Hand-over note after the customer visit: robot vacuum with air purifier

The customer sells floor-care products to families with allergies and pets. They want a round robot that vacuums and wipes hard floors and short carpet by itself, and cleans the air it draws. They plan on 30,000 a year.

What it has to do:
- Pass under furniture 110 mm above the floor and between chair legs 380 mm apart. Bristles may bend.
- Weigh no more than 3.2 kg, so that anyone can carry it upstairs.
- Run for 90 minutes on a charge, rated 24 W at 14.8 V.
- Travel at 0.25 m/s or more and cross door sills 8 mm high.
- Draw 1 kPa with the inlet shut. The air it blows out must be rid of at least 85% of its fine dust, and carry negative ions.
- Hold 0.25 L of dust. The user empties it, frees it of hair and washes the wiping cloth without tools.
- Reach dirt 15 mm beyond its own side, for skirtings.
- Notice furniture before it presses on it with 5 N, and never drive down a stair.
- With the dust container out, keep a small child's finger from anything that spins (IEC 60335).

What it must fit: the customer keeps their charging dock. Its two sprung contacts meet the robot's nose on the centre line, 23 and 33 mm above the floor, and give 19 V at 1 A. The dock sends infrared beams, and so does the customer's remote control. The same adapter also has a 5.5 × 2.1 mm plug, which must work without the dock.

Who makes it: a moulder of small household appliances. Its largest press takes pieces up to about 400 mm across. Assembly is by hand with electric screwdrivers. Motors, cells and switches are bought in.

## Design

Heights are from the floor. Places are from the body's centre, with the nose towards −y.

**1. Loads to design for**
- Mass budget 2.8 kg, or 27.5 N. I expect two thirds on the drive wheels, about 9.2 N each, and 9 N on the nose.
- Sill: a 68 mm wheel at an 8 mm edge has a lever of √(34² − 26²) = 21.9 mm, so it needs 9.2 N × 21.9 mm = 0.20 N·m.
- Energy: 24 W × 1.5 h = 36 Wh.
- Impact: ½ × 2.8 kg × (0.3 m/s)² = 0.13 J.

**2. One line of air, front to back**
Roller, duct, bin, filter and fan stand in a row, with the battery ahead of the roller. The body is 340 mm across.
- A bin drawn out at the rear loses. The fan and its motor lie behind the bin, from y 100 to 158, and would have to trade places with the battery.
- So the bin lifts out through a lid in the top. The lid opens 97° and its heels stop it under the deck. Pushed with about 10 N at its rim, 275 mm up, the open lid begins to tip the robot over its caster (27.5 N × 100 mm ÷ 275 mm). That push sets the load on the hinge.
- A separate purifier with its own fan loses for room. Instead, all the vacuum's air passes the fine filter.

**3. Clean air**
- The cartridge in the bin holds a nylon mesh, an H11 pleated pack of 155 × 50 × 9 mm and a carbon pad. The 32 pleats give about 270 cm² of paper behind 78 cm² of face.
- The fan stands downstream, so dirt doesn't reach its blades. Its 42 mm impeller at 15,000 rpm has a tip speed of 33 m/s.
- An ioniser's brush stands in the closed exhaust duct, out of reach. The air leaves through a band of openings at the rear.
- Foam seals the duct's mouth, the bin's cover, the filter's edges and the fan's inlet.

**4. Wheels behind the centre, on sprung arms**
- The side brushes' tips sweep back to y 16. With the axle at y 32, the tyre's front begins at y 20.5, measured 2 mm above the floor. On the centre line it would begin at −11.5, in the bristles' way.
- The motor can't lie in line with the wheel, because it would run into the bin's front corners. It lies on the arm's pivot, 55 mm ahead of the axle, and the gear case is the arm.
- Four stages of 12 to 34 teeth give 64.4 to 1. The motor's 5,400 rpm becomes 84 rpm, or 0.30 m/s.
- Its 3 mN·m becomes about 0.12 N·m after losses. The board limits the peak to 0.35 N·m, against the 0.20 needed at a sill.
- At that peak the last mesh carries 0.35 N·m ÷ 10.2 mm = 34 N. Its teeth are 6 mm wide and see about 32 MPa; at the other stages' 3 mm they would see twice that, about acetal's strength.
- A spring of 0.9 mm wire, stretched 15 mm, pulls with 10.6 N on a 34 mm horn. That presses each wheel down with 6.5 N, so the tyres keep their grip while the mop carries part of the rear. The wheel drops 21 mm, and near full drop the horn presses a lift switch.

**5. Getting the nose over a sill**
The 20 mm caster roller alone can't climb 8 mm. Two sloped skids ahead of it, 5 mm above the floor, first lift the nose by 3 mm. The rest takes a running start: lifting 9 N by 8 mm needs 0.07 J of the 0.13 J at hand.

**6. Picking up dirt**
- The 104 mm roller has two bristle strips and two rubber blades. Two gear stages and an idler turn it at 1,100 rpm. Bristles reach 1.5 mm below floor level and blades 0.3 mm.
- A rubber lip carries the ramp down to the floor. The guard beneath clips off, so hair can be cleared by hand.
- Two side brushes, geared 42.9 to 1, turn at 150 rpm and sweep 22 mm beyond the body.
- The mop is a cloth on a snap-on plate between and behind the wheels.

**7. Touching furniture, avoiding stairs**
- Seven infrared pairs look out through the bumper. Dark legs can escape them, so the bumper also moves 4 mm and yaws. Its two posts run loose in slotted guides, so they can't jam when it is struck at one side.
- Each spring has 0.31 N/mm and 3.5 mm of preload. The switches trip after 1.5 mm, at 2 × 0.31 × 5 = 3.1 N.
- Over the full stroke the springs take only 0.014 J. Rubber buffers take the rest.
- Four downward sensors look 26 mm or more ahead of the trailing caster's contact, or out at the front corners. Stopping from 0.3 m/s takes about 15 mm, with 20 ms of reaction and 5 m/s² of braking.

**8. Supply and leads**
- Four 18650 cells of 2.6 Ah give 38.5 Wh. Three would give 29 Wh, or 72 minutes.
- Two nickelled brass strips, 27 mm long, meet the dock. The jack sits in the right side. One receiver under the dome sees the beams from all round through a clear rod.
- The main board lies over the battery. Leads run above it, and rearward through forks between bin and wheels. Leads to the arms and the bumper have slack. Battery and main switch, fan and roller, charging, and the small switches each have a plug family of their own, so no plug fits a socket that would damage it. But stair and obstacle sensors share a plug, and a swap would blind the robot to stairs: the stair sensors must get a plug of their own.

**Making**
- Chassis, shells, lid and bumper: PC-ABS mouldings with 2.5 mm main walls. Deep sides have 0.6° of draft. The largest are 340 mm across, within the press's 400. Press hours for 30,000 a year are to be worked out with the moulder.
- Housings, gear cases and ducts: mostly ABS mouldings, parted at their joint faces.
- Gears: moulded acetal and nylon, module 0.6, the intermediate ones on 2 mm steel pins.
- Bin: clear PC, with slides for its two ports.
- Impeller and shroud: glass-filled nylon, welded together.
- Roller core and blades: extruded and cut to length. Seals, flap, scraper and cloth: die cut.
- Axles: cold headed and knurled. Contacts: stamped. Springs: coiled.
- Bought: six motors, battery, switches, jack, latch, ioniser, filter media, bristles, bushes, pins and screws.

**Assembly and service**
1. Fit buffers, stair sensors, main switch, ioniser and caster to the chassis.
2. Lay in the arms, screw on the hoods and hook the springs.
3. Fit brush drives, roller housing and fan, then bumper, obstacle boards and main board.
4. Stand the side wall on the chassis. Lower the finished top and drive eight screws from below.
5. From below, fit roller, guard, battery, door and mop.
6. Drop in the bin and pin on the lid.

Bin, filter, roller and mop come out without tools. The battery's door has two screws.

**Check against the brief**
- Height 110 mm: met, 96.5 mm over the dome.
- Gap 380 mm: met, 340 mm wide and about 344 mm long with the contacts. Bristles sweep about 385 mm and bend.
- Mass 3.2 kg: budget 2.8 kg, to be weighed.
- 90 minutes: met at 24 W with a new battery (38.5 ÷ 24 = 1.6 h); the margin of 7% goes as the cells age. With every motor at its rated load, 20 W of shaft power needs about 31 W and lasts 75 minutes. The average on real floors is to be tested; above 38.5 ÷ 1.5 = 25.7 W, the pack needs cells of more than 2.6 Ah.
- Speed: met, 0.30 m/s at rated load.
- Short carpet: to be tested. The roller's housing doesn't float over it; if the roller drags in the pile, it must.
- 8 mm sill: to be tested going forward. The brush hubs hang 5 mm above the floor and the roller's end caps 6 mm, so a narrow strip can catch on them. Sloped runners must lift both over it; their place has to be worked out. Without a run-up the tyres also need a friction of 21.9 ÷ 26 = 0.84 at the edge. Missed in reverse with the mop on: its plate's rear edge is 2.8 mm above the floor and meets the sill square. The driving software, not yet written, must turn the robot to cross nose first.
- 1 kPa: missed by estimate, to be tested. The ideal limit at rated speed is 1.2 × 33² = 1.3 kPa. A real fan stays well below its ideal; about half would be 0.65 kPa. The fan needs a motor for more than √(1,000 ÷ 0.6) = 41 m/s, or 18,600 rpm; how much more, a test with the inlet shut and the battery low must show. In free flow the board must slow it to spare the battery.
- Fine dust 85%: the paper's class holds 95%; leakage past the seals is to be tested. Ion output is to be tested.
- Dust 0.25 L: met as volume, about 0.33 L. How full it gets before dirt hampers the inlet flap is to be tested: lying level, 0.25 L reaches about 56 mm up, above the inlet's top at 45 mm. If the air doesn't pack it clear, the inlet must sit higher.
- Care without tools: met for bin, filter, roller and mop. Missed for the side brushes: each is held by a screw, so hair wound in under its hub needs a screwdriver. The caster doesn't come out by hand either. Hubs and caster must snap in instead; their hold has to be tested.
- Skirtings 15 mm: met, 22 mm.
- Touch 5 N: met by calculation where the bumper is struck, 3.1 N plus the switch levers. Missed for an edge 66 to 96 mm up, which meets the shell or the dome above the bumper, and for anything that meets the body behind the bumper's ends, as in reverse, or when a chair leg grazes a side going forward. The bumper's front must rise to the dome's height, in infrared-clear plastic, and its ends must reach back almost as far as the jack; it must then be tested for tilting. The rear would need a bumper of its own: does the customer want 5 N there too?
- Stairs: to be tested going forward. Just after reversing, until the caster has swung round, its contact is only 10 mm behind the sensors, and stopping takes 15 mm. For that stretch the software must keep it to 0.15 m/s, which stops it in 3 + 2 = 5 mm. Missed in reverse: nothing looks down at the rear. Two more sensors must do so, behind the wheels; the way of their leads past the bin and their sockets on the main board have to be worked out.
- Child's finger: the fan guard's gaps are 5.2 mm at most, and a switch stops all motors when the bin is out. The duct to the roller is then open, 14 mm high, so there the switch is the only protection. A second switch, out of a finger's reach, must break the roller motor's supply directly. Its place has to be worked out, and its contacts must carry the motor's 2 A; those of the small switches are made for 0.1 A. The IEC 60335 test is to be done.
- Dock and plug: contact heights and jack met. The charger gives 16.8 V × 0.8 A = 13.4 W, within the adapter's 19 W. The remote control uses the receiver under the dome, as the dock does; the codes of both must come from the customer. The dock's contact springs push on the bumper, and above 3.1 N together they would trip its switches; this is to be tested. With a single receiver the robot must find the dock by the edges of its beams, which is slower.

Accepted weak spots: the robot turns about a point 32 mm behind its centre, so the nose swings out to 206 mm. At full drop the suspension spring presses with only about 1 N. Not accepted: two meshes in each wheel drive run acetal on acetal, which wears. The second cluster gear must be nylon.

Open points, none of them in the model that follows. They hold up its release: rear stair sensors, second bin switch, fan motor, bumper, runners, snap fits, stair sensors' plugs, nylon cluster gear, driving software and the customer's answer on the rear.

design.py (build123d, millimetres) builds the pieces and their assembly, and ends with product, the parts list, where each made piece names the folder of its shop programs. Its other words: bodies: what moves as one, the first standing still; joins: how the copies of a body hold; joints: a tree, each at 0 in the pose drawn; stops: copies that meet at the end of a range; couples: gears, screws, belts and cables; followers: pushed along until they touch; rolls: how it runs on the floor; springs: their two ends; cables: drawn only; order: each copy with the way it comes from, and how far; show: about six seconds of the product at work; along: threaded on before the wire is fixed; bends: pressed aside as the other moves; limbs: a latch, tab or flap that bends as part of its piece; yearly: how many are made in a year; spec: the ratings, loads, sizes and flows of such a product; drives: what moves each axis. Part 1 of 4:

FILE: design.py
"""Good Robot a round robot vacuum that filters and ionises the air it draws. The nose points to -y."""
import math
from functools import cache

from build123d import *


# Mouldings in general
WALL, RIB, DRAFT, SEAM = 2.5, 2, 0.6, 0.4
BIG, SMALL, TINY = 2.9, 2.2, 2  # thread-forming screws
BOSS = {BIG: 6.2, SMALL: 4.8, TINY: 4.6}
WIPE = 0.2  # how far the mop is drawn into the floor
WASHER_T = 0.8  # ISO 7093 washers

# Body: a taper up to the waist, a round shoulder above it
BODY_R, FOOT_R = 170, 164
FLOOR, WAIST, CROWN, TOP = 11, 60, 80, 84
SHOULDER = CROWN - WAIST
BASE = FLOOR + WALL  # top of the chassis floor
DECK = 76  # under the front plate and the lid
CEILING = DECK - WALL
LAP_R, LAP_H = 168.5, 2  # lap joint of shell and side wall
WALL_BOSS_R, WALL_BOSS_ANGLES = 157.5, (-157, -83, 83, 157)
TOWERS, TOWER_TOP = [(30, -121), (99, -45), (118, 80), (38, 134)], 56  # one side's casing screws
FLOOR_RIB_H, ROOF_RIB_H, CABLE_FORK = 5.5, 5, (94, 27)
FLOOR_RIBS = [  # one side
    [(95.5, 20), (95.5, -43)], [(60, -15), (123.5, -15)], [(58, -38), (123.5, -38)], [(85, 40), (102, 40)], [(58, -27), (58, -106)],
    [(20, -122), (30, -121), (42.5, -108)], [(30, -121), (53.7, -128), (74.3, -128), (65.5, -99.5)], [(85, 99), (123, 99)],
    [(112, 70), (112, 112)], [(85, 99), (85, 131), (38, 134), (0, 140)], [(38, 134), (44, 153)], [(16, 138), (16, 158)], [(85, 118), (106, 118)],
]
ROOF_RIBS = [[(-10, -28.5), (142, -28.5)], [(-10, -14), (98, -14)], [(-10, 8), (98, 8)], [(55, -50), (55, 31.5)], [(98, -60), (98, 112)]]  # one side

# Front plate, lid, display, dome and rear band
PLATE_R, NOSE_R, NOSE_BLEND = 145, 19, 12
SEAM_Y, EAR_X, EAR_Y, LID_GAP = -45, 102.6, -52.1, 0.7
HINGE_Y, HINGE_Z, KNUCKLE, HINGE_PIN, PIN_GROOVE = -49.5, 81.5, 14, 22, 2.4
LID_RIM, LID_OPEN = 80.2, 97
HEEL_SLOT, HEEL_TOE, HEEL_RIB, HEEL_RIBS = (-16, 15), 19, 1.8, 4  # the lid's stop, measured from its hinge
LID_RIBS_X, LID_RIBS_Y = (-100, -50, 50, 100), (-38, 10, 58, 106)
DIMPLE_Y, DIMPLE_W, DIMPLE_L, DIMPLE_DEPTH = 129, 20, 26, 1
STRIKER_Z, STRIKER_T, STRIKER_NECK, STRIKER_HEAD, STRIKER_BARB_Z = 72, 2.5, 2.6, 3.8, 74.4
LATCH_W, LATCH_L, LATCH_H, LATCH_FLANGE, LATCH_PUSH, LATCH_POP = 9, 8, 17, 1.2, 1.5, 3
LENS_X, LENS_SIDE_Y, LENS_MID_Y, LENS_T = 64.5, (-57.7, -94.5), (-48.5, -113.3), 1.2
KEY_Y, KEY_W, KEY_L, KEY_TOP = -81, 22.5, 28, 85
SIDE_KEY_X, SIDE_KEY_END = (20.4, 40.6), 13.5
KEY_BASE, KEY_BAR_Y, KEY_ARMS, KEY_SCREWS = 74.5, -55.5, (6, 25, 35), [(16, -55.5)]
KEY_PLAY, KEY_SWING = 0.4, 1.5  # a key's lift off its switch, and its stroke in degrees
KEY_LEGS, KEY_LEG_GAP = [(7, -91), (24.5, -89.5), (36, -81)], 1.3
PLATE_SCREWS = [(93.5, -57), (45, -124)]
DOME_Y, DOME_SIDES, DOME_RINGS = -141, 8, [(16.5, 0), (16.1, 8.5), (8.8, 13)]  # radius and height of each ring of corners
DOME_Z, DOME_PAD_Z, DOME_SCREWS = TOP - 0.5, TOP - 3, [(10, 0)]
LIGHT_GUIDE_D, LIGHT_GUIDE_Z, LIGHT_FLANGE_D, LIGHT_FLANGE_T = 6, (74.5, 91), 17, 1.2  # from just over the receiver's lens up into the dome
BAND_R, BAND_ANGLE = (145.8, 157), 40
BAND_MID = sum(BAND_R) / 2
BAND_SCREW_ANGLE, LOUVRES, LOUVRE_PITCH = 26, 13, 5.7
VENTS = [(-33, 8), (-16, 14), (0, 14), (16, 14), (33, 8)]  # exhaust slots under the band: middle and length in degrees

# Bumper
BUMPER_END, BUMPER_TRAVEL, BUMPER_YAW, OPENING_Y = -70.5, 4, 1.4, -64
BUMPER_RISE, BUMPER_FOOT = 2.5, 12  # it has the body's shape, set forward by its travel and raised, so that a wall meets nothing else
RIM_INNER_R, RIM_T = 157, (0.3, 1.5, 0.5)  # its rim slides under the shell: nose, wings and the step between them, as thick as the draft leaves them at the bumper's ends
TONGUE_X, TONGUE_Y, SHELF_X, TONGUE_Z = (18, 30), -150, (134, 152), (44, 46)  # it lies on the chassis wall by two tongues at the nose and a shelf at each end
TONGUE_PLAY, SHELF_PLAY, LEDGE_Z = 0.35, 3.5, TONGUE_Z[0] - 0.2  # sideways
BUFFER, BUFFER_Z, STOP_RIB_X, STOP_RIB_PITCH = (12, 12, 3), 37, (44, 55), 4  # rubber pads end its stroke
STEP_X, BUMPER_LOW, BUMPER_HIGH, EDGE_DRAFT = 75, 65.6, 75.4, 1.1
WINDOWS, WINDOW_PITCH, WINDOW_ANGLE, WINDOW_Z = 7, 18.2, 14.2, (49, 58.5)
WINDOW_ANGLES = [(k - WINDOWS // 2) * WINDOW_PITCH for k in range(WINDOWS)]
CHIN_Y, CHIN_X, CHIN_R, CHIN_LEAN = -173.5, 21.5, 40, 4
CONTACT_Z, CONTACT_L, CONTACT_W, CONTACT_T = (23, 33), 27, 4.4, 0.5
CONTACT_PAD, CONTACT_BEND, CONTACT_TAB = 1.2, 1, 3
PLUNGER_X, PLUNGER_Z, PLUNGER_D, SPRING_SEAT_Y = 64, 30, 5.7, -143.5
GUIDE_Y, GUIDE_L, GUIDE_EAR, GUIDE_SLOT = -128, 8, 10.3, (8.4, 7)
BUMPER_SPRING = {"wire": 0.6, "outer": 9.6, "active_coils": 5, "free_length": 15, "fitted_length": GUIDE_Y - GUIDE_L / 2 - SPRING_SEAT_Y}
FRONT_R, FRONT_TOP = 158, 54.5  # the chassis wall behind the bumper

# Long-travel lever microswitch, 12.8 x 6.5 x 5.8 with two 2 mm holes 6.5 apart; it trips 1.5 mm into its 4 mm stroke
SWITCH_T, SWITCH_TAG, SWITCH_HOLES, LEVER_HINGE, LEVER_L, LEVER_TIP = 5.8, 5.1, [(-3.25, 1.5), (3.25, 1.5)], (-5, 7), 15, 1.2
LEVER_FREE, LEVER_HELD, LEVER_PRESSED, LEVER_W = 20, 6, 4, 4

# Gearing
MODULE, SHIFT, BACKLASH, FACE, LEVEL_STEP = 0.6, 0.3, 0.12, 3.6, 4.2
PINION_TEETH, WHEEL_TEETH, BRUSH_TEETH = 12, 34, 42
MESH, BRUSH_MESH = (MODULE * (PINION_TEETH + teeth) / 2 for teeth in (WHEEL_TEETH, BRUSH_TEETH))
GEAR_H = LEVEL_STEP + FACE
CASE_FLOOR, PIN_D, PIN_FOOT, PIN_ROOM, END_PLAY = 2, 2, 0.9, 0.7, 0.2  # an ISO 2338 pin may be 0.5 longer than its size
LEVELS = [CASE_FLOOR + 0.6 + k * LEVEL_STEP for k in range(3)]
NARROW_FACE, NARROW_STEP, AXLE_FACE = 3, 3.4, 6  # the wheel's fast stages are narrow, its last is twice as wide
CLUSTER_H, FINAL_CLUSTER_H = NARROW_STEP + NARROW_FACE, NARROW_STEP + AXLE_FACE
ARM_LEVELS = [LEVELS[0] + k * NARROW_STEP for k in range(4)]
SHAFT_D, SQUARE, SHAFT_BUSH, SPIGOT_D = 5.72, 4, (6, 9, 4), 12.5  # moulded output shafts in ISO 2795 bushes
BUSH_Z = LEVELS[0] - END_PLAY - SHAFT_BUSH[2]
SHAFT_FLAT, SHAFT_END, PIN_PLAY = 0.3, 7, 0.15  # depth of the flat on a motor's shaft, how far the shaft stands out, and a gear's play on its pin
LIGHT_PRESS, KNURL = 0.02, 0.06  # interference of steel in plastic, and what a knurl adds to it
MOTOR_370 = {"d": 24.4, "length": 30.8, "shaft": 2, "boss": 6.4, "holes": 17, "thread": 3, "tags": 18}
MOTOR_365 = {"d": 27.7, "length": 32.6, "shaft": 2.3, "boss": 10, "holes": 16, "thread": 2.5, "tags": 21}

# Wheels and suspension arms
WHEEL_D, WHEEL_W, WHEEL_X, AXLE_Y, RIM_R, LUGS = 68, 18, 115, 32, 29.5, 24
AXLE_Z, ARM_L, ARM_DROP = WHEEL_D / 2, 4 * MESH, 22
PIVOT_Y = AXLE_Y - ARM_L
ARM_X, ARM_R, ARM_HEAD_R, ARM_DEPTH, ARM_COVER_T, ARM_PIN = 125.3, 13.9, 15.2, 19.6, 3, 20
ARM_SCREWS = [(u, v) for u in (14, 46) for v in (-15, 15)]
SLEEVE_D, STUB_D, AXLE_D, WHEEL_SEAT_D, WHEEL_BORE, AXLE_BUSH = 27, 8, 4.96, 4.58, 4.5, (5, 8, 3)
AXLE_ENDS, COLLAR_D, COLLAR_Z = (-18, 22.4), 7, (4.1, 5.6)
HORN_HALF, HORN_V, HORN_X = 2.5, 34, ARM_X + ARM_DEPTH + ARM_COVER_T / 2
WELL_X, WELL_Y = (103.5, 125, 126.5, 148.3), (-39, -7.5, 47.5, 68.5)
HOOD_ROOF, HOOD_ARCH, HOOD_SCREWS, ANCHOR_Y = 53.5, 38.5, [(145.5, -47), (95.5, 20), (145.5, 55.5)], 30.5
SPRING_POST, SPRING_BARB, HOOK_REACH = 3.5, 0.8, 1  # the necks that the spring's hooks go round, and how far a hook's wire lies beyond
HOOK_Y = (PIVOT_Y + HORN_HALF - SPRING_POST - HOOK_REACH, ANCHOR_Y + SPRING_POST + HOOK_REACH)
# It presses its wheel down with most of the wheel's load: the tyre grips while the mop bears the rear, and the body still rests on the arm's stop
ARM_SPRING = {"wire": 0.9, "outer": 7.2, "active_coils": 33, "free_length": 45, "fitted_length": HOOK_Y[1] - HOOK_Y[0]}
AXLE_BUSH_Z = (1, ARM_LEVELS[3] + AXLE_FACE + END_PLAY)
ENCODER_T, ENCODER_Z, MAGNET_Z, MAGNET, HALL_R = 1.2, -31.1, -37.2, (14, 3), 5.3  # flush with the shaft's end, the magnet runs 0.8 over the Hall latch

# Side brushes
BRUSH_X, BRUSH_Y, BRUSH_R, TUFTS, TUFT_TIP = 119, -57, 74, 6, 11
TUFT_ROOT_R, TUFT_ROOT, TUFT_T, TUFT_Z, TUFT_DROOP, TUFT_ARM_R = 11, 4, 1.8, 9.8, 8.5, 19
TUFT_BEND = 1.9  # how far the floor bends the tips up
HUB_Z, HUB_SEAT, HUB_SOCKET, FELT_D, FELT_T = (5, 10.6), 6.8, 7.8, 20, 1.5
BRUSH_CASE_ANGLE, BRUSH_CASE_R, BRUSH_DEPTH, BRUSH_PIN = 38.5, 15.6, 15.4, 16
BRUSH_EARS = [(22, -20), (22, 20), (3 * BRUSH_MESH + 20, 0)]

# Roller and its housing
ROLLER_Y, ROLLER_R, ROLLER_L, CORE_R, CORE_SQUARE, SLOT_R, CAP_R = -2, 20, 104, 9, 7, 5.4, 14
BRISTLE_REACH, BLADE_REACH = 1.5, 0.3  # below the floor
ARCH_R, HOUSING_X, MOUTH_Y, MOUTH_TOP = 22, (-62, 57.5), 32.3, 63
DUCT_W, DUCT_Z = 84, (31, 45)
ROLLER_CASE_X, ROLLER_CASE_ANGLE, ROLLER_DEPTH, ROLLER_PIN = 60, 45, 11.2, 12
IDLER_U = MODULE * WHEEL_TEETH
ROLLER_GEAR_U, ROLLER_MOTOR_U = IDLER_U + MESH, IDLER_U + 2 * MESH
ROLLER_EARS, ROLLER_END_SCREW, LUG_PILOT = [(24, 16.3), (20, -16.3)], (ROLLER_MOTOR_U + 16.3, 0), 9.5
IDLE_BUSH_X, IDLE_BAY, IDLE_WASHER = -66.5, 10, (3.2, 7, 0.5)  # ISO 7089
SCRAPER_L, SCRAPER_T, SCRAPER_LIP, SCRAPER_SEAT = 104, 1, 9.7, 9  # measured along the ramp, below and above its edge
HOUSING_SCREWS = [(-61, -35), (-72, 24), (77, 24)]
GUARD_HOOKS, GUARD_HOOK_W, GUARD_CATCH_Z = [(50, -39.5), (83, 16)], 8, 21  # one side

# Caster
CASTER_Y, CASTER_TRAIL, CASTER_D, FORK_R, FORK_Z = -125.5, 8, 20, 18, (6, 29)
STEM_D, STEM_L, STEM_TOP, STEM_BOSS = 3, 25, 46, 7.5
CASTER_PIN, CHEEK_X = (3, 30), 9
SKID_X, SKID_Y, SKID_Z = 7, (-156, -146.5, -144.5), 5

# Dust bin and filters
BIN_X, BIN_Y, BIN_TOP, BIN_LEAN, BIN_FLANGE = 84, (35.5, 97), 73, 1, 1.5
BIN_MID, BIN_COVER_Z, CATCH_Z, CATCH_W = sum(BIN_Y) / 2, 75, 65, 14
BIN_RIM, BEAD_W = BIN_TOP - 1.5, 1.2  # only a narrow bead on the rim presses the cover's gasket
GRIP_X, GRIP_Y, GRIP_DEPTH, GRIP_LIP = (4, 26), (40.2, 68), 16, 3  # a finger well on each side of the grip, whose cap stands over them
KEY_RIB_X, KEY_RIB_Y, KEY_RIB_Z, BIN_SWITCH_Z = 74, 104, (31, 43), 46  # the rib that lets the bin in one way only, and presses its switch
SEAL_W, SEAL_T, SEAL_GAP = 5, 2, 1.4  # foam round the filter frame, squeezed by 30%
FRAME_Y, FRAME_X, FRAME_H, FRAME_DEPTH, GRILLE_T = 76, 79.6, BIN_TOP - BASE - RIB - SEAL_GAP, 14, 2
FILTER_W, FILTER_H, MESH_T, MESH_LAP, PLEAT_T, CARBON_T = 155, 50, 0.3, 1.4, 9, 3
PULL_TAB_X, PULL_TAB_L, PULL_TAB_T, FILTER_KEY_X = (43, 67), 10, 1.5, 74.5
BAY_TOP, BIN_GUIDE_X, FLAP_T = 61, 60, 0.5
MOUTH_GASKET_T, FAN_GASKET_T, COVER_GASKET_T, GASKET_W = 5.5, 5, 3, 5  # soft open-cell foam, 10 kPa at 30%, in gaps of 4.2, 3.9 and 2, with the bin against its guides

# Fan, ioniser, battery, switch, jack and mop
FAN_Y, FAN_Z, FAN_DEPTH, INLET_D, IMPELLER_D, BLADES = 100.5, 41, 19, 26, 42, 9
SHROUD_Z, BLADE_Z, DISC_T = 2.8, (4.2, 14.2), 1.5
FAN_SCREWS, FAN_FOOT_V, GROMMET_H, GROMMET_BORE = [(26.3, 2), (-21.5, 21), (-17, -21)], -14, 7, 4.5
FAN_FEET = [(-39, 10), (39, 10), (22, FAN_DEPTH + WALL + 10)]  # across, and along the shaft
OUTLET_U, OUTLET_V, SCROLL_GAPS = 30, 13, (2, 4, 6.5)
EXHAUST_R, EXHAUST_ANGLE, EXHAUST_X, EXHAUST_Y, EXHAUST_WALL = (145, 159.5), 39.5, (-80, -44.5), 140.3, 1.5
EXHAUST_FLOOR, EXHAUST_STEP, EXHAUST_SCREWS = 47, (-16, 56), [(-72, 108), (14, 144.8)]  # its floor steps up over the fan's motor
IONISER_AT, IONISER_EARS, IONISER_Z, IONISER_H, EMITTER = (-66, 123), [(0, -11.5), (0, 11.5)], 19, 18, (9, 4)
BATTERY_Y, BATTERY, DOOR_T, DOOR_SCREWS = -68, (75, 69, 19.4), 2, [(46, -68)]
BATTERY_LEAD, BATTERY_LOOP, PLUG_WINDOW = (14, -43), (-30, 52), (-34, 22, -76, -36)
ROCKER_AT, ROCKER_Z, JACK_X, JACK_Z, JACK_WALL = (64, 119), 16.5, 166, 45, 2
MOP_X, MOP_Y, CLOTH_T, MOP_HOOK, MOP_RAMP = 99, (42, 104), 3, (94, 60), (BASE - 0.3, BASE + 0.7)
MOP_Z = CLOTH_T - WIPE

# Circuit boards
BOARD_T = 1.6
MAIN_AT, MAIN_SIZE, MAIN_Z, MAIN_HOLES = (0, -83.5), (132, 59), 43.5, [(42.5, -24.5), (61, 24.5)]  # under it, the latch of the battery's JST VH plug clears the pack
DISPLAY_Z, DISPLAY_X, DISPLAY_Y, DISPLAY_HOLES, LAMPS = 67.9, 58, (-106, -60), [(47, -65), (47, -100)], [(53, -73), (53, -83)]
EYE_R, EYE_Z, EYE_BOX = 151, 52.5, (-11, 11, -15, 5.5)
CLIFF_R, CLIFF_ANGLES, CLIFF_Z, CLIFF_BOX, CLIFF_SCREW, CLIFF_PEG, CLIFF_PANE = 147, (-45.5, -12.5, 12.5, 45.5), 20.5, (-10, 10, -9, 5), (-6.5, 1), (8, -3.6), (5.6, 1.2)
CLIFF_EYES, CLIFF_CELL, PANE_Z = [(-1.1, 1.5), (5.9, 1.5)], 4.8, FLOOR + 0.5  # emitter and receiver, each in a black cell with a pane of its own
ENCODER_BOX, ENCODER_TAGS = (-12, 12, -9, 21), [(-MOTOR_370["tags"] / 2, 0), (MOTOR_370["tags"] / 2, 0)]

# JST sockets, by the middle of their pins on each board
SOCKET_H, SOCKET_DEPTH, SOCKET_AXIS = 5, 6, 2.4  # where the wires enter: upright, above the board; lying, ahead of the pins and above the board
BATTERY_PLUG_DEPTH, BATTERY_PLUG_AXIS = 15, 4.2  # the same for the VH socket that lies under the main board
PITCH = {"ZH": 1.5, "PH": 2, "XH": 2.5, "XA": 2.5, "VH": 3.96}
# Each kind of line has its own family, so that no plug fits a socket that would harm it; all others are PH
FAMILY = {"battery": "VH", "switch": "VH", "fan": "XH", "roller": "XH", "dock": "XA", "jack": "XA", "bump": "ZH", "lift": "ZH", "bin": "ZH"}
EYE_SOCKET, CLIFF_SOCKET, ENCODER_SOCKET, DISPLAY_SOCKET = (0, -10.5), (0, -5.2), (0, 14.5), (0, -66.5)
FRONT_ROW, REAR_ROW, SIDE_ROW, SOCKET_PITCH = -25, 24.5, 61.5, 9.5
SOCKETS = {
    **{f"eye {k}": (place * SOCKET_PITCH, FRONT_ROW) for k, place in enumerate((-3, -2, 0, 2, 3), 2)},
    "eye 1": (-SIDE_ROW, -5.5), "eye 7": (SIDE_ROW, -5.5),
    "cliff 1": (-SIDE_ROW, -15), "cliff 2": (-SOCKET_PITCH, FRONT_ROW), "cliff 3": (SOCKET_PITCH, FRONT_ROW), "cliff 4": (SIDE_ROW, -15),
    **{f"{word} {use}": (side * x, y) for word, side in (("right", 1), ("left", -1)) for use, x, y in (("wheel", 48.5, REAR_ROW), ("brush", SIDE_ROW, 4), ("lift", SIDE_ROW, 13), ("bump", 52, FRONT_ROW))},
    "ioniser": (-33, REAR_ROW), "fan": (-23, REAR_ROW), "battery": (0, 13), "switch": (11.5, REAR_ROW - 1), "bin": (19, REAR_ROW), "roller": (26.5, REAR_ROW), "jack": (35.5, REAR_ROW),
    "dock": (14, -17), "display": (-26, 3),
}

CUT = Mode.SUBTRACT
SIDES = (1, -1)
OVER = Rot(180, 0, 0)


def tan(angle):
    return math.tan(math.radians(angle))


def polar(radius, angle):
    """A place in plan, by its angle from the nose."""
    return radius * math.sin(math.radians(angle)), -radius * math.cos(math.radians(angle))


def both(points):
    """The points and their mirror images on the other side."""
    return [(side * x, y) for side in SIDES for x, y in points]


def flank(z):
    """The body's radius below the waist."""
    return FOOT_R + (BODY_R - FOOT_R) * (z - FLOOR) / (WAIST - FLOOR)


def lever_reach(angle):
    """Where a microswitch's lever touches, in the switch's frame."""
    return LEVER_HINGE[0] + LEVER_L * math.cos(math.radians(angle)), LEVER_HINGE[1] + LEVER_L * math.sin(math.radians(angle)) + LEVER_TIP


def horn_back(z):
    """Where the rear face of a dropped arm's horn passes a height."""
    return PIVOT_Y + HORN_HALF / math.cos(math.radians(ARM_DROP)) + (z - AXLE_Z) * tan(ARM_DROP)


def spot(frame, *point):
    """A point of a unit, in the robot's frame."""
    return tuple((frame * Pos(*point)).position)


# Frames of the units
ARM = {s: Plane((s * ARM_X, PIVOT_Y, AXLE_Z), x_dir=(0, 1, 0), z_dir=(s, 0, 0)).location for s in SIDES}
BRUSH = {s: Pos(s * BRUSH_X, BRUSH_Y, BASE) * Rot(0, 0, -90 - s * (90 - BRUSH_CASE_ANGLE)) for s in SIDES}
ROLLER = Plane((ROLLER_CASE_X, ROLLER_Y, ROLLER_R), x_dir=(0, -1, tan(ROLLER_CASE_ANGLE)), z_dir=(1, 0, 0)).location
FAN = Plane((0, FAN_Y, FAN_Z), x_dir=(-1, 0, 0), z_dir=(0, 1, 0)).location
FILTER = Plane((0, FRAME_Y + FRAME_DEPTH, BIN_TOP - FRAME_H / 2), x_dir=(1, 0, 0), z_dir=(0, -1, 0)).location
EYES = [Pos(*polar(EYE_R, a), EYE_Z) * Rot(0, 0, 180 + a) for a in WINDOW_ANGLES]
BUMPER = Pos(0, -BUMPER_TRAVEL, BUMPER_RISE)
BUFFERS = [Pos(*polar(FRONT_R - (BUFFER_Z - BASE) * tan(DRAFT) - 0.05, s * WINDOW_PITCH), BUFFER_Z) * Rot(0, 0, s * WINDOW_PITCH) * Rot(90 - DRAFT, 0, 0) for s in SIDES]
CLIFFS = [Pos(*polar(CLIFF_R, a), 0) * Rot(0, 0, 180 + a) for a in CLIFF_ANGLES]
PLUNGER_END = GUIDE_Y + GUIDE_L / 2
BUMP_FACE = PLUNGER_END + WASHER_T + 2.4  # top of the plunger's screw
BUMP_SWITCH = {s: Plane((s * (PLUNGER_X - lever_reach(LEVER_FREE)[0] - 0.4), BUMP_FACE + lever_reach(LEVER_FREE)[1], PLUNGER_Z), x_dir=(s, 0, 0), z_dir=(0, 0, -s)).location for s in SIDES}
LIFT_Z = HOOD_ROOF + RIB + SWITCH_T / 2
LIFT_SWITCH = {s: Plane((s * (HORN_X - lever_reach(LEVER_PRESSED)[0] + 0.4), horn_back(LIFT_Z + LEVER_W / 2) + lever_reach(LEVER_PRESSED)[1], LIFT_Z), x_dir=(s, 0, 0), z_dir=(0, 0, -s)).location for s in SIDES}
BIN_SWITCH = Plane((KEY_RIB_X + lever_reach(LEVER_HELD)[0], KEY_RIB_Y + lever_reach(LEVER_HELD)[1], BIN_SWITCH_Z), x_dir=(-1, 0, 0), z_dir=(0, 0, 1)).location
CHIN = Pos(0, CHIN_Y, BUMPER_FOOT) * Rot(90 - CHIN_LEAN, 0, 0)  # z stands out of the chin's face
CONTACTS = [CHIN * Pos(0, z - BUMPER_FOOT, CONTACT_PAD) for z in CONTACT_Z]
GROMMETS = [spot(FAN, u, FAN_FOOT_V, w) for u, w in FAN_FEET]
WALL_SCREWS = [polar(WALL_BOSS_R, angle) for angle in WALL_BOSS_ANGLES]
BAND_SCREWS = both([polar(BAND_MID, 180 - BAND_SCREW_ANGLE)])
MAIN_SCREWS = [(x + MAIN_AT[0], y + MAIN_AT[1]) for x, y in both(MAIN_HOLES)]
GUIDE_SCREWS = both([(PLUNGER_X + way * GUIDE_EAR, GUIDE_Y) for way in SIDES])
IONISER_SCREWS = [(IONISER_AT[0] + x, IONISER_AT[1] + y) for x, y in IONISER_EARS]
ALONG_X, ALONG_Y, FORWARD = Plane.YZ, Plane((0, 0, 0), x_dir=(-1, 0, 0), z_dir=(0, 1, 0)), Plane.XZ


# ---- Sketches and features that many pieces share

def outline(points, radius=0):
    with BuildSketch() as sketch:
        with BuildLine():
            Polyline(*points, close=True)
        make_face()
        if radius:
            fillet(sketch.vertices(), radius)
    return sketch.sketch


def rect(x0, x1, y0, y1, radius=0):
    return outline([(x0, y0), (x1, y0), (x1, y1), (x0, y1)], radius)


def patch(at, width, length, radius=0):
    return rect(at[0] - width / 2, at[0] + width / 2, at[1] - length / 2, at[1] + length / 2, radius)


def discs(points, diameter):
    with BuildSketch() as sketch:
        with Locations(*points):
            Circle(diameter / 2)
    return sketch.sketch


def track(start, end, radius):
    """A strip with round ends."""
    with BuildSketch() as sketch:
        with BuildLine():
            line = Line(start, end)
        SlotArc(line, 2 * radius)
    return sketch.sketch


def sector(inner, outer, middle, half, radius=0):
    """Part of a ring, by angles from the nose."""
    with BuildSketch() as sketch:
        with BuildLine():
            for r in (inner, outer):
                ThreePointArc(*(polar(r, middle + way * half) for way in (-1, 0, 1)))
            for way in SIDES:
                Line(polar(inner, middle + way * half), polar(outer, middle + way * half))
        make_face()
        if radius:
            fillet(sketch.vertices(), radius)
    return sketch.sketch


def merged(*sketches, less=()):
    with BuildSketch() as sketch:
        for shape in sketches:
            add(shape)
        for shape in less:
            add(shape, mode=CUT)
    return sketch.sketch


def prism(sketches, z0, z1, mode=Mode.ADD, lean=DRAFT, plane=Plane.XY):
    """Extrudes one sketch or several from z0 to z1; sides over 3 deep lean in by the draft."""
    way, solids = math.copysign(1, z1 - z0), []
    for face in (f for sketch in (sketches if isinstance(sketches, list) else [sketches]) for f in sketch.faces()):
        with BuildPart() as tool:
            extrude(face, abs(z1 - z0), dir=(0, 0, way))
            if lean and abs(z1 - z0) > 3:
                draft([f for f in tool.faces() if abs(f.normal_at().Z) < 0.5], Plane((0, 0, 0), z_dir=(0, 0, way)), lean)
        solids.append(plane.offset(z0).location * tool.part)
    add(solids, mode=mode)


def turn(profile, points=((0, 0),), mode=Mode.ADD, plane=Plane.XY):
    """Revolves a profile of (radius, z) at each point."""
    with BuildPart() as tool:
        revolve(Plane.XZ * outline(profile), Axis.Z)
    with Locations(*(plane.location * Pos(*point) for point in points)):
        add(tool.part, mode=mode)


def pegs(points, diameter, z0, z1, mode=Mode.ADD, lean=DRAFT, plane=Plane.XY):
    """Round bosses or holes from z0 to z1, where they have narrowed to the diameter."""
    root = diameter / 2 + (abs(z1 - z0) * tan(lean) if abs(z1 - z0) > 3 else 0)
    turn([(0, z0), (root, z0), (diameter / 2, z1), (0, z1)], points, mode, plane)


def sockets(points, diameter, mouth, bottom, lean=0, lead=0.3, plane=Plane.XY):
    """Holes with a lead-in chamfer; the diameter holds at the mouth."""
    r, way = diameter / 2, math.copysign(1, bottom - mouth)
    turn([(0, mouth), (r + lead, mouth), (r, mouth + way * lead), (r - abs(bottom - mouth) * tan(lean), bottom), (0, bottom)], points, CUT, plane)


def seats(points, diameter, mouth, bottom, grip=3, lead=0.3):
    """Holes for pins and bushes: drafted at the mouth, straight where they grip."""
    r, way = diameter / 2, math.copysign(1, bottom - mouth)
    wide = r + max(abs(bottom - mouth) - grip, 0) * tan(DRAFT)
    taper = [(r, bottom - way * grip)] if abs(bottom - mouth) > grip + lead else []
    turn([(0, mouth), (wide + lead, mouth), (wide if taper else r, mouth + way * lead), *taper, (r, bottom), (0, bottom)], points, CUT)


def pilots(points, screw, mouth, bottom, plane=Plane.XY):
    """Cored pilot holes for thread-forming screws."""
    depth = math.copysign(min(abs(bottom - mouth), 5 * screw), bottom - mouth)
    sockets(points, 0.8 * screw, mouth, mouth + depth, DRAFT, plane=plane)


def ribs(runs, z0, z1):
    """Straight ribs from point to point."""
    prism([track(start, end, 0.8) for run in runs for start, end in zip(run, run[1:])], z0, z1)


def clearances(points, screw, z0, z1):
    pegs(points, screw + 0.3, z0, z1, CUT)


# ---- The outside

@cache
def skin(inset=0):
    """The round body, solid, or what lies a wall's thickness inside it."""
    with BuildPart() as body:
        with BuildSketch(Plane.XZ):
            with BuildLine():
                crown, waist = (BODY_R - SHOULDER, CROWN - inset), (BODY_R - inset, WAIST)
                Polyline(crown, (0, CROWN - inset), (0, 0), (flank(0) - inset, 0), waist)
                RadiusArc(waist, crown, inset - SHOULDER)
            make_face()
        revolve(axis=Axis.Z)
    return body.part


def plate_outline(grow=0):
    """The raised top, with the nose that carries the dome."""
    from_middle, from_dome = PLATE_R + NOSE_BLEND, NOSE_R + NOSE_BLEND
    y = (from_middle**2 - from_dome**2 + DOME_Y**2) / (2 * DOME_Y)
    blends = [Vector(side * math.sqrt(from_middle**2 - y**2), y) for side in SIDES]
    on_rim = [centre * (PLATE_R + grow) / from_middle for centre in blends]
    on_nose = [Vector(0, DOME_Y) + (centre - Vector(0, DOME_Y)) * (NOSE_R + grow) / from_dome for centre in blends]
    with BuildSketch() as sketch:
        with BuildLine():
            ThreePointArc(on_rim[0], (0, PLATE_R + grow), on_rim[1])
            ThreePointArc(on_nose[0], (0, DOME_Y - NOSE_R - grow), on_nose[1])
            for side, rim, tip in zip(SIDES, on_rim, on_nose):
                RadiusArc(rim, tip, side * (grow - NOSE_BLEND))
        make_face()
    return sketch.sketch


def deck_outline(grow):
    return merged(plate_outline(grow), sector(PLATE_R - 10, BAND_R[1] + grow, 180, BAND_ANGLE + math.degrees(grow / BAND_MID)))


def lens_outline(grow=0):
    (rear, front), (rear_mid, front_mid), x = LENS_SIDE_Y, LENS_MID_Y, LENS_X + grow
    with BuildSketch() as sketch:
        with BuildLine():
            ThreePointArc((-x, rear + grow), (0, rear_mid + grow), (x, rear + grow))
            ThreePointArc((-x, front - grow), (0, front_mid - grow), (x, front - grow))
            for side in SIDES:
                Line((side * x, rear + grow), (side * x, front - grow))
        make_face()
        fillet(sketch.vertices(), 2.5)
    return sketch.sketch


def key_outlines(grow=0):
    """The middle key and the two that taper outward."""
    inner, outer, long, short = SIDE_KEY_X[0] - grow, SIDE_KEY_X[1] + grow, KEY_L / 2 + 0.6 + 1.4 * grow, SIDE_KEY_END / 2 + 0.7 * grow
    radius = max(2 + grow, 0.7)
    sides = [outline([(s * inner, KEY_Y - long), (s * outer, KEY_Y - short), (s * outer, KEY_Y + short), (s * inner, KEY_Y + long)], radius) for s in SIDES]
    return [patch((0, KEY_Y), KEY_W + 2 * grow, KEY_L + 2 * grow, radius), *sides]


KEY_CENTRES = [(0, KEY_Y), *both([(sum(SIDE_KEY_X) / 2 - 1, KEY_Y)])]


def dome_corners(radius, twist=0):
    return [polar(radius, 360 * (k + twist) / DOME_SIDES) for k in range(DOME_SIDES)]


def display_outline(grow=0):
    """The display board: a tongue runs forward under the dome."""
    x, front, rear, half, tip = DISPLAY_X + grow, DISPLAY_Y[0] - grow, DISPLAY_Y[1] + grow, 7 + grow, DOME_Y - 6 - grow
    return outline([(-x, rear), (-x, front), (-half, front), (-half, tip), (half, tip), (half, front), (x, front), (x, rear)], 2)


@cache
def bumper_opening():
    """What is cut from the shell for the bumper to move in; over the wings it slopes with their draft."""
    beyond, step, edge = BODY_R + 40, STEP_X - 1.4, BUMPER_HIGH - 0.7 * EDGE_DRAFT + SEAM
    with BuildPart() as opening:
        wings = [merged(rect(s * step, s * beyond, -beyond, OPENING_Y), less=[discs([(0, 0)], 2 * (PLATE_R + 7))]) for s in SIDES]
        prism(wings, WAIST - 10, CROWN)
        slope = [(y, edge + (BUMPER_END - y) * tan(DRAFT)) for y in (0, -beyond)]
        prism(outline([*slope, (-beyond, 0), (0, 0)]), -beyond, beyond, Mode.INTERSECT, 0, ALONG_X)
        prism(rect(-STEP_X - 5, STEP_X + 5, -beyond, -PLATE_R + 10), WAIST - 10, BUMPER_LOW + SEAM)
    return opening.part


def make_top_shell():
    with BuildPart() as room:
        add(skin(WALL))
        prism(deck_outline(WALL + SEAM), CROWN, CEILING, CUT)
    with BuildPart() as shell:
        add(skin())
        split(bisect_by=Plane.XY.offset(WAIST))
        turn([(0, WAIST - LAP_H), (LAP_R, WAIST - LAP_H), (LAP_R, WAIST), (0, WAIST)])
        add(room.part, mode=CUT)
        add(bumper_opening(), mode=CUT)
        prism(deck_outline(SEAM), CROWN + 1, DECK, CUT)
        # Openings in the deck for bin, display, latch, lid heels and exhaust
        hatch_x, hatch_y = BIN_X + 4.3, BIN_Y[0] - 2.5
        hatch = merged(rect(-hatch_x, hatch_x, hatch_y, BIN_Y[1] + 2.5, 2), rect(KEY_RIB_X - 3, KEY_RIB_X + 3, BIN_MID, KEY_RIB_Y + 2, 1))
        openings = [hatch, merged(display_outline(1.5), rect(-42, 42, DISPLAY_Y[1], KEY_BAR_Y + 4.5, 2)), patch((0, DIMPLE_Y), LATCH_W, LATCH_L)]
        openings += [rect(s * EAR_X, s * (EAR_X + KNUCKLE + 0.9), *(HINGE_Y + y for y in HEEL_SLOT)) for s in SIDES]
        prism(openings + [sector(BAND_MID - 3, BAND_MID + 3, 180 + at, length / 2, 2) for at, length in VENTS], DECK, CEILING, CUT)
        # Collar round the bin, ribs and casing bosses
        collar = merged(rect(-hatch_x - 2.3, hatch_x + 2.3, hatch_y - 2.3, BIN_Y[1], 1), less=[rect(-hatch_x - 0.5, hatch_x + 0.5, hatch_y - 0.5, BODY_R)])
        prism(collar, CEILING, MOUTH_TOP + 3)
        ribs([*ROOF_RIBS, *([(-x, y) for x, y in run] for run in ROOF_RIBS)], CEILING, CEILING - ROOF_RIB_H)
        pegs(both(TOWERS), BOSS[BIG], CEILING, TOWER_TOP)
        pilots(both(TOWERS), BIG, TOWER_TOP, CEILING)
        for screw, floor in zip(EXHAUST_SCREWS, (EXHAUST_FLOOR, EXHAUST_STEP[1])):
            pegs([screw], BOSS[SMALL], CEILING, floor + EXHAUST_WALL)
            pilots([screw], SMALL, floor + EXHAUST_WALL, CEILING)
        clearances(both(PLATE_SCREWS) + BAND_SCREWS, SMALL, DECK, CEILING)
    return shell.part


@cache
def side_wall_gap():
    """The front, where the side wall gives way to the bumper."""
    with BuildPart() as gap:
        prism(rect(-BODY_R - 40, BODY_R + 40, -BODY_R - 40, OPENING_Y), WAIST, BASE, plane=Plane.XY)
    return gap.part


def jack_seat():
    """The recess and hole for the 5.5 x 2.1 charging jack and its M8 thread."""
    with BuildPart() as seat:
        pegs([(0, JACK_Z)], 13, BODY_R + 30, JACK_X, lean=2, plane=ALONG_X)
        pegs([(0, JACK_Z)], 8.2, JACK_X, JACK_X - 2.5, plane=ALONG_X)
    return seat.part


def make_side_wall():
    with BuildPart() as wall:
        turn([(flank(BASE) - WALL, BASE), (flank(BASE), BASE), (BODY_R, WAIST), (LAP_R + 0.2, WAIST), (LAP_R + 0.2, WAIST - LAP_H - 0.2), (flank(WAIST - LAP_H - 0.2) - WALL, WAIST - LAP_H - 0.2)])
        add(side_wall_gap(), mode=CUT)
        # Bosses for the screws from the chassis, and the pad for the charging jack
        pegs(WALL_SCREWS, BOSS[BIG], BASE, BASE + 9)
        prism([track(polar(WALL_BOSS_R, a), polar(FOOT_R - 1.8, a), 1.8) for a in WALL_BOSS_ANGLES], BASE, BASE + 8.5)
        pilots(WALL_SCREWS, BIG, BASE, BASE + 9)
        prism(outline([(JACK_X - JACK_WALL - 0.1, JACK_Z - 18), (JACK_X - 1, JACK_Z - 18), (JACK_X + 2, JACK_Z + 9), (JACK_X - JACK_WALL + 0.17, JACK_Z + 9)]), -9, 9, lean=0, plane=FORWARD)
        add(jack_seat(), mode=CUT)
    return wall.part


def make_front_plate():
    under, edge_y, edge_x, ear_y = TOP - WALL, SEAM_Y - LID_GAP - 0.1, EAR_X - 0.6, EAR_Y - LID_GAP
    with BuildPart() as plate:
        prism(plate_outline(), DECK, TOP)
        fillet(plate.faces().sort_by(Axis.Z)[-1].edges(), 0.8)
        prism(plate_outline(-RIB), DECK, under, CUT)
        prism(outline([(edge_y, DECK), (edge_y, TOP - 0.5), (edge_y - 0.5, TOP), (BODY_R, TOP), (BODY_R, DECK)]), -BODY_R, BODY_R, CUT, 0, ALONG_X)
        # The corners give way to the lid's ears, and are bevelled where these swing under
        relief = outline([(ear_y - 0.5, TOP), (ear_y, TOP - 0.5), (ear_y - 1, under), (ear_y - 1.2, DECK), (edge_y, DECK), (edge_y, TOP)])
        for side in SIDES:
            prism(relief, side * edge_x, side * BODY_R, CUT, 0, ALONG_X)
        # Hinge lugs, rear rib and bosses
        prism([rect(s * (edge_x - 10), s * edge_x, HINGE_Y - 2.6, HINGE_Y + 2.6) for s in SIDES], under, DECK)
        prism(patch((0, edge_y - 1.5), 2 * edge_x - 18, 1.5), under, DECK)
        ribs([[(s * x, HINGE_Y), (s * x, PLATE_SCREWS[0][1] - 12)] for s in SIDES for x in (PLATE_SCREWS[0][0], edge_x - 1.2)], under, DECK)
        pegs(both(PLATE_SCREWS), BOSS[SMALL], under, DECK)
        pegs(both(KEY_SCREWS), BOSS[SMALL], under, KEY_BASE + RIB)
        pegs(both(DISPLAY_HOLES), BOSS[SMALL], under, DISPLAY_Z + BOARD_T)
        pilots(both(PLATE_SCREWS), SMALL, DECK, under + 0.7)
        pilots(both(KEY_SCREWS), SMALL, KEY_BASE + RIB, under + 0.1)
        pilots(both(DISPLAY_HOLES), SMALL, DISPLAY_Z + BOARD_T, under)
        for side in SIDES:
            sockets([(HINGE_Y, HINGE_Z)], PIN_D - LIGHT_PRESS, side * edge_x, side * (EAR_X + KNUCKLE - HINGE_PIN), plane=ALONG_X)
        # Seats of lens and dome
        prism(merged(discs([(0, DOME_Y)], LIGHT_FLANGE_D + 2), track(*both([(DOME_SCREWS[0][0], DOME_Y)]), 3)), under, DOME_PAD_Z)
        prism(lens_outline(0.15), TOP, TOP - LENS_T, CUT)
        prism(Pos(0, DOME_Y) * outline(dome_corners(DOME_RINGS[0][0] + 0.15)), TOP, DOME_Z, CUT)
        pegs([(0, DOME_Y)], LIGHT_FLANGE_D + 0.2, DOME_Z, DOME_Z - LIGHT_FLANGE_T, CUT)
        prism([*key_outlines(0.5), discs(both(LAMPS), 5), discs([(0, DOME_Y)], LIGHT_GUIDE_D + 0.4)], TOP, DOME_PAD_Z, CUT)
        clearances([(x, DOME_Y + y) for x, y in both(DOME_SCREWS)], SMALL, TOP, DOME_PAD_Z)
    return plate.part


def heel_outline():
    """The lid's stop, seen from the side: its toe swings back under the deck, which the open lid then presses up against."""
    deck, root = CEILING - HINGE_Z, HEEL_SLOT[1] - 0.4
    opened = [(10, deck - 5.5), (HEEL_TOE, deck - 2.5), (HEEL_TOE, deck), (root, deck), (root, deck + 3)]
    toe = [tuple(Vector(corner).rotate(Axis.Z, -LID_OPEN))[:2] for corner in opened]
    edge, tail = EAR_Y - HINGE_Y, LID_RIBS_Y[1] - HINGE_Y
    return [(HINGE_Y + y, HINGE_Z + z) for y, z in [(edge, -0.9), (-8, -0.9), *toe, (4, -10.5), (root, -4.8), (tail, -2.9), (tail, 0), (edge, 0)]]


def make_lid():
    under = TOP - WALL
    front = merged(rect(-BODY_R, BODY_R, -BODY_R, EAR_Y), rect(-EAR_X, EAR_X, EAR_Y, SEAM_Y))
    pitch = (KNUCKLE - 0.8 - HEEL_RIB) / (HEEL_RIBS - 1)
    with BuildPart() as heels:
        prism([patch((s * (EAR_X + KNUCKLE - HEEL_RIB / 2 - k * pitch), 0), HEEL_RIB, BODY_R) for s in SIDES for k in range(HEEL_RIBS)], under, WAIST)
        prism(outline(heel_outline()), -BODY_R, BODY_R, Mode.INTERSECT, 0, ALONG_X)
    with BuildPart() as lid:
        prism(discs([(0, 0)], 2 * PLATE_R), LID_RIM, TOP)
        fillet(lid.faces().sort_by(Axis.Z)[-1].edges(), 0.8)
        # Hollow underneath, between ribs
        grid = [patch((x, 60), 1.3, 200) for x in LID_RIBS_X] + [patch((0, y), 2 * BODY_R, 1.3) for y in LID_RIBS_Y]
        prism(discs([(0, 0)], 2 * (PLATE_R - RIB)), LID_RIM, under, CUT)
        prism(merged(*grid) & discs([(0, 0)], 2 * (PLATE_R - 2 * RIB)), under, under - 3)
        prism([rect(s * EAR_X, s * (EAR_X + KNUCKLE), EAR_Y, HINGE_Y + 2.6) for s in SIDES], under, HINGE_Z - 2.4)
        prism(front, DECK, TOP, CUT, 0)
        add(heels.part)
        # Each hinge pin goes in along a groove under its ear
        for side in SIDES:
            prism(rect(side * (EAR_X + KNUCKLE), side * BODY_R, HINGE_Y - PIN_GROOVE / 2, HINGE_Y + PIN_GROOVE / 2), DECK, HINGE_Z + PIN_GROOVE / 2, CUT, 0)
            sockets([(HINGE_Y, HINGE_Z)], PIN_D + 0.2, side * (EAR_X + KNUCKLE), side * EAR_X, lead=0.08, plane=ALONG_X)
        # Striker for the push-push latch
        neck, head, shoulder = STRIKER_NECK / 2, STRIKER_HEAD / 2, DECK + LATCH_FLANGE + LATCH_PUSH
        prism(patch((0, DIMPLE_Y), LATCH_W + 2, STRIKER_T), under, shoulder)
        arrow = [(neck, shoulder), (neck, STRIKER_BARB_Z + 0.3), (head, STRIKER_BARB_Z), (head, STRIKER_BARB_Z - 0.6), (neck - 0.4, STRIKER_Z)]
        prism(outline(arrow + [(-x, z) for x, z in arrow[::-1]]), -DIMPLE_Y - STRIKER_T / 2, -DIMPLE_Y + STRIKER_T / 2, plane=FORWARD)
        # Oval dimple where the lid is pushed
        across = (DIMPLE_W**2 / 4 + DIMPLE_DEPTH**2) / (2 * DIMPLE_DEPTH)
        with BuildSketch(Plane.YZ):
            with BuildLine():
                ends = [(DIMPLE_Y + way * DIMPLE_L, TOP + 3 * DIMPLE_DEPTH) for way in SIDES]
                ThreePointArc(ends[0], (DIMPLE_Y, TOP - DIMPLE_DEPTH), ends[1])
                Line(*ends)
            make_face()
        dish = revolve(axis=Axis((0, 0, TOP - DIMPLE_DEPTH + across), (0, 1, 0)), revolution_arc=60, mode=Mode.PRIVATE)
        add(dish.rotate(Axis((0, 0, TOP - DIMPLE_DEPTH + across), (0, 1, 0)), -30), mode=CUT)
    return lid.part


def make_lens():
    with BuildPart() as lens:
        prism(merged(lens_outline(), less=key_outlines(0.3)), TOP - LENS_T, TOP)
    return lens.part


def make_keys():
    """Three key caps, each on two arms that spring from one bar."""
    with BuildPart() as keys:
        prism(key_outlines(0.05), KEY_BASE, KEY_TOP)
        fillet([e for face in keys.faces().group_by(Axis.Z)[-1] for e in face.edges()], 0.6)
        # Bar, arms and plungers
        prism(patch((0, KEY_BAR_Y), 2 * KEY_ARMS[-1] + 8, 6, 1), KEY_BASE, KEY_BASE + RIB)
        prism([rect(s * x - 1.2, s * x + 1.2, KEY_Y, KEY_BAR_Y) for s in SIDES for x in KEY_ARMS], KEY_BASE, KEY_BASE + 1.1)
        prism(key_outlines(-1.3), KEY_BASE, KEY_TOP - 1.6, CUT)
        pegs(KEY_CENTRES, 2.2, KEY_TOP - 1.6, KEY_BASE + KEY_PLAY)
        # Legs meet the board before a hard press can overbend the arms
        pegs(both(KEY_LEGS), 2, KEY_TOP - 1.6, DISPLAY_Z + BOARD_T + KEY_LEG_GAP)
        clearances(both(KEY_SCREWS), SMALL, KEY_BASE, KEY_BASE + RIB)
    return keys.part


def make_dome():
    """The all-round infrared receiver's cap, cut like a gem."""
    def corners(inset):
        return [(x, y, z - inset * k / 2) for k, (r, z) in enumerate(DOME_RINGS) for x, y in dome_corners(r - inset * (1 if k < 2 else 0.3), k // 2 / 2)]

    roof = DOME_RINGS[-1][1] - RIB
    with BuildPart() as hollow:
        ConvexPolyhedron(corners(RIB))
        # Screw bosses, which also hold the light guide down
        pegs(both(DOME_SCREWS), BOSS[SMALL] - 0.4, roof + 1, 0, CUT)
    with BuildPart() as dome:
        ConvexPolyhedron(corners(0))
        add(hollow.part, mode=CUT)
        sockets(both(DOME_SCREWS), 0.87 * SMALL, 0, roof - 2, DRAFT)  # wide pilots, as PC cracks
    return dome.part


def make_light_guide():
    """A clear rod. The 90 degree hollow in its top reflects level light from all round, totally, down onto the receiver."""
    (low, high), r, flange, seat = LIGHT_GUIDE_Z, LIGHT_GUIDE_D / 2, LIGHT_FLANGE_D / 2, DOME_Z - LIGHT_FLANGE_T
    cone = r - 0.5
    with BuildPart() as guide:
        turn([(0, low), (r - 0.1, low), (r, seat), (flange, seat), (flange, DOME_Z), (r, DOME_Z), (r - 0.1, high), (cone, high), (0, high - cone)])
    return guide.part


def louvres():
    """Exhaust openings in the band's rear skirt."""
    with BuildPart() as tool:
        with PolarLocations(BAND_R[1] + 1.5, LOUVRES, 90 - LOUVRE_PITCH * (LOUVRES - 1) / 2, LOUVRE_PITCH * LOUVRES) as places:
            notches = [place * patch((0, 0), 8, 12.5) for place in places.local_locations]
        prism(notches, DECK, TOP - 2.4)
    return tool.part


def make_rear_band():
    with BuildPart() as band:
        prism(sector(*BAND_R, 180, BAND_ANGLE, 2.5), DECK, TOP)
        fillet(band.faces().sort_by(Axis.Z)[-1].edges(), 1.8)
        prism(sector(BAND_R[0] + 1.8, BAND_R[1] - 1.8, 180, BAND_ANGLE - 0.7, 1), DECK, TOP - RIB, CUT)
        add(louvres(), mode=CUT)
        pegs(BAND_SCREWS, BOSS[SMALL], TOP - RIB, DECK)
        pilots(BAND_SCREWS, SMALL, DECK, TOP - RIB)
    return band.part


@cache
def nose(inset=0):
    """The bumper's shape, solid, with the chin that carries the contacts."""
    front, corner = CHIN_Y + inset, CHIN_X - inset / 4
    with BuildSketch() as plan:
        add(outline([(-corner, front), (corner, front), (corner + 40, front + 20), (corner + 40, front + 40), (-corner - 40, front + 40), (-corner - 40, front + 20)]))
        fillet(plan.vertices().group_by(Axis.Y)[0], CHIN_R - inset)
    with BuildPart() as body:
        add(BUMPER * skin(inset))
        prism(plan.sketch, BUMPER_FOOT, WAIST - 5, lean=CHIN_LEAN)
        split(bisect_by=Plane.XY.offset(BUMPER_FOOT))
    return body.part


def window_prisms(grow, z0, z1, mode, frame=Location()):
    """The windows, seen from ahead; each narrows outward."""
    for angle in WINDOW_ANGLES:
        (x0, y0), (x1, y1) = (polar(BODY_R - 0.7, angle + way * WINDOW_ANGLE / 2) for way in (-1, 1))
        prism(rect(x0 - grow, x1 + grow, z0 - grow, z1 + grow, 1), -max(y0, y1) - 10, min(-min(y0, y1) + 6, BODY_R + 2), mode, plane=Plane(frame * FORWARD.location))

def bumper_face(foot, rim=(0, 0, 0)):
    """The bumper seen from ahead, at its ends; with a rim."""
    reach, low, high, step = BODY_R + 5, BUMPER_LOW - EDGE_DRAFT - rim[0], BUMPER_HIGH - 0.7 * EDGE_DRAFT - rim[1], STEP_X + 0.8 * EDGE_DRAFT + rim[2]
    return outline([(-reach, foot), (reach, foot), (reach, high), (step, high), (step, low), (-step, low), (-step, high), (-reach, high)])


def make_bumper():
    """It floats between the chassis wall and the shell: it slides back, and yaws about its nose when it is struck at a side."""
    plungers, reach = both([(PLUNGER_X, PLUNGER_Z)]), BODY_R + 10
    with BuildPart() as posts:
        # Ribs that meet the buffers
        for side, buffer in zip(SIDES, BUFFERS):
            stops = [rect(*(side * x for x in STOP_RIB_X), z - 0.8, z + 0.8) for z in (BUFFER_Z + k * STOP_RIB_PITCH for k in (-1, 0, 1))]
            prism(stops, -TONGUE_Y, reach, lean=-DRAFT, plane=FORWARD)
            prism(patch((0, 0), 30, 30), BUFFER[2], -20, CUT, 0, Plane(Pos(0, -BUMPER_TRAVEL) * buffer))
        # Tongues and shelves
        for (x0, x1), tip in ((TONGUE_X, TONGUE_Y), (SHELF_X, BUMPER_END)):
            prism([rect(s * x0, s * x1, *TONGUE_Z) for s in SIDES], -tip, reach, lean=-DRAFT, plane=FORWARD)
        # Plungers, and the stepped ribs that seat and centre their springs
        pegs(plungers, PLUNGER_D, reach, -PLUNGER_END, plane=FORWARD)
        for span, end in ((10.6, SPRING_SEAT_Y), (8.2, SPRING_SEAT_Y + 3.5)):
            for size in ((span, 1.7), (1.7, span)):
                prism([patch((-x, z), *size) for x, z in plungers], -BODY_R + 8, end, plane=ALONG_Y)
        add(BUMPER * skin(1), mode=Mode.INTERSECT)
    with BuildPart() as room:
        prism(bumper_face(0, RIM_T), -BUMPER_END, reach, plane=FORWARD)
        pegs([(0, 0)], 2 * RIM_INNER_R, WAIST, TOP, lean=0)
        add(nose(WALL), mode=Mode.INTERSECT)
    with BuildPart() as bumper:
        add(nose())
        # The upper and lower edges open out toward the nose by the draft
        prism(bumper_face(BUMPER_FOOT + EDGE_DRAFT + 0.05), -BUMPER_END, reach, Mode.INTERSECT, -DRAFT, FORWARD)
        add(room.part, mode=CUT)
        window_prisms(0.15, *WINDOW_Z, CUT, BUMPER)
        # A pad under each contact, and slots for its tabs
        tab_x = CONTACT_L / 2 - CONTACT_T
        for place in CONTACTS:
            prism(patch((0, 0), 2 * tab_x - 0.1, CONTACT_W), -CONTACT_PAD - 0.5, 0, plane=Plane(place))
            _, y, z = place.position
            prism([patch((s * (tab_x + 0.55), z - 0.2), 1.2, CONTACT_W + 0.8) for s in SIDES], -y - 5, -y + 1, CUT, 0, FORWARD)
        chamfer([e for e in bumper.edges() if abs(abs(e.center().X) - tab_x) < 0.1 and e.length > CONTACT_W - 0.1 and any(abs(Plane(p).to_local_coords(e.center()).Z) < 0.01 for p in CONTACTS)], 0.6)
        add(posts.part)
        sockets(plungers, 0.8 * BIG, -PLUNGER_END, 2 - SPRING_SEAT_Y, DRAFT, plane=FORWARD)
    return bumper.part


def make_window_strip():
    """Seven panes on one band that lies against the bumper's inside."""
    band_t, low, high = 1.4, WINDOW_Z[0] - 3, WAIST

    def ring(outer, inner, z0, z1, mode=Mode.ADD):
        turn([(flank(z0) - inner, z0), (flank(z0) - outer, z0), (flank(z1) - outer, z1), (flank(z1) - inner, z1)], mode=mode)

    with BuildPart() as panes:
        window_prisms(0, *WINDOW_Z, Mode.ADD)
        ring(0, WALL + 0.5, low, high, Mode.INTERSECT)
    with BuildPart() as pockets:
        window_prisms(-1.6, *WINDOW_Z, Mode.ADD)
        ring(1.8, 12, low, high, Mode.INTERSECT)
    with BuildPart() as strip:
        ring(WALL, WALL + band_t, low, high)
        add(panes.part)
        add(pockets.part, mode=CUT)
        prism(rect(-BODY_R, BODY_R, low + EDGE_DRAFT, high - EDGE_DRAFT), -BUMPER_END, BODY_R + 1, Mode.INTERSECT, -DRAFT, FORWARD)
    return strip.part


CONTACT_DEPTH = WALL + CONTACT_PAD


def make_contact(folded=True):
    """A strip for the dock. Its two tabs pass through the bumper and are folded over behind it."""
    x, r, t = (CONTACT_L - CONTACT_T) / 2, CONTACT_BEND + CONTACT_T / 2, CONTACT_T
    low = -CONTACT_DEPTH - t / 2
    tab = [(x - CONTACT_TAB, low), (x, low)] if folded else [(x, low - CONTACT_TAB + 0.43 * t / 2)]
    with BuildPart() as contact:
        with BuildSketch(Plane.XZ) as section:
            with BuildLine() as path:
                Polyline(*tab, (x, t / 2), (-x, t / 2), *[(-u, v) for u, v in tab[::-1]])
                fillet(path.vertices().group_by(Axis.Y)[-1], r)
                if folded:
                    fillet([v for v in path.vertices() if abs(abs(v.X) - x) < 0.01 and v.Y < low + 0.01], t / 2 + 0.05)
            trace(line_width=t)
        extrude(amount=CONTACT_W / 2, both=True)
    return contact.part


def make_bumper_guide():
    """Seats a spring and stops the bumper forward. Its slot leaves the plunger free to swing, so that nothing can cock in it."""
    with BuildPart() as guide:
        turn([(0, -GUIDE_L / 2), (5.9, -GUIDE_L / 2), (5.9, GUIDE_L / 2), (0, GUIDE_L / 2)], plane=ALONG_Y)
        prism(track((-GUIDE_EAR, 0), (GUIDE_EAR, 0), 3.6), -WALL / 2, WALL / 2)
        add(guide_slot(), mode=CUT)
        clearances(both([(GUIDE_EAR, 0)]), BIG, -WALL / 2, WALL / 2)
    return guide.part


def guide_slot():
    width, height = GUIDE_SLOT
    with BuildPart() as slot:
        prism(track(*both([((width - height) / 2, 0)]), height / 2), GUIDE_L / 2, -BODY_R / 4, lean=-DRAFT, plane=ALONG_Y)
    return slot.part


def make_buffer():
    with BuildPart() as buffer:
        prism(patch((0, 0), *BUFFER[:2], 1), 0, BUFFER[2])
    return buffer.part


# ---- Chassis

def well_outline(side, grow=0):
    """The opening for one wheel and its arm."""
    (x0, x1, x2, x3), (y0, y1, y2, y3), g = WELL_X, WELL_Y, grow
    corners = [(x0 - g, y1 - g), (x1 - g, y1 - g), (x1 - g, y0 - g), (x3 + g, y0 - g), (x3 + g, y2 + g), (x2 + g, y2 + g), (x2 + g, y3 + g), (x0 - g, y3 + g)]
    return outline([(side * x, y) for x, y in corners])


def saddles(side, mode=CUT):
    """The seats of an arm's sleeve and stub: half in the chassis, half in the hood."""
    for diameter, x0, x1 in ((SLEEVE_D, WELL_X[1] - 7, WELL_X[1] + 1), (STUB_D, WELL_X[3] - 1, WELL_X[3] + 4)):
        pegs([(PIVOT_Y, AXLE_Z)], diameter + 0.3, side * x0, side * x1, mode, 0, ALONG_X)
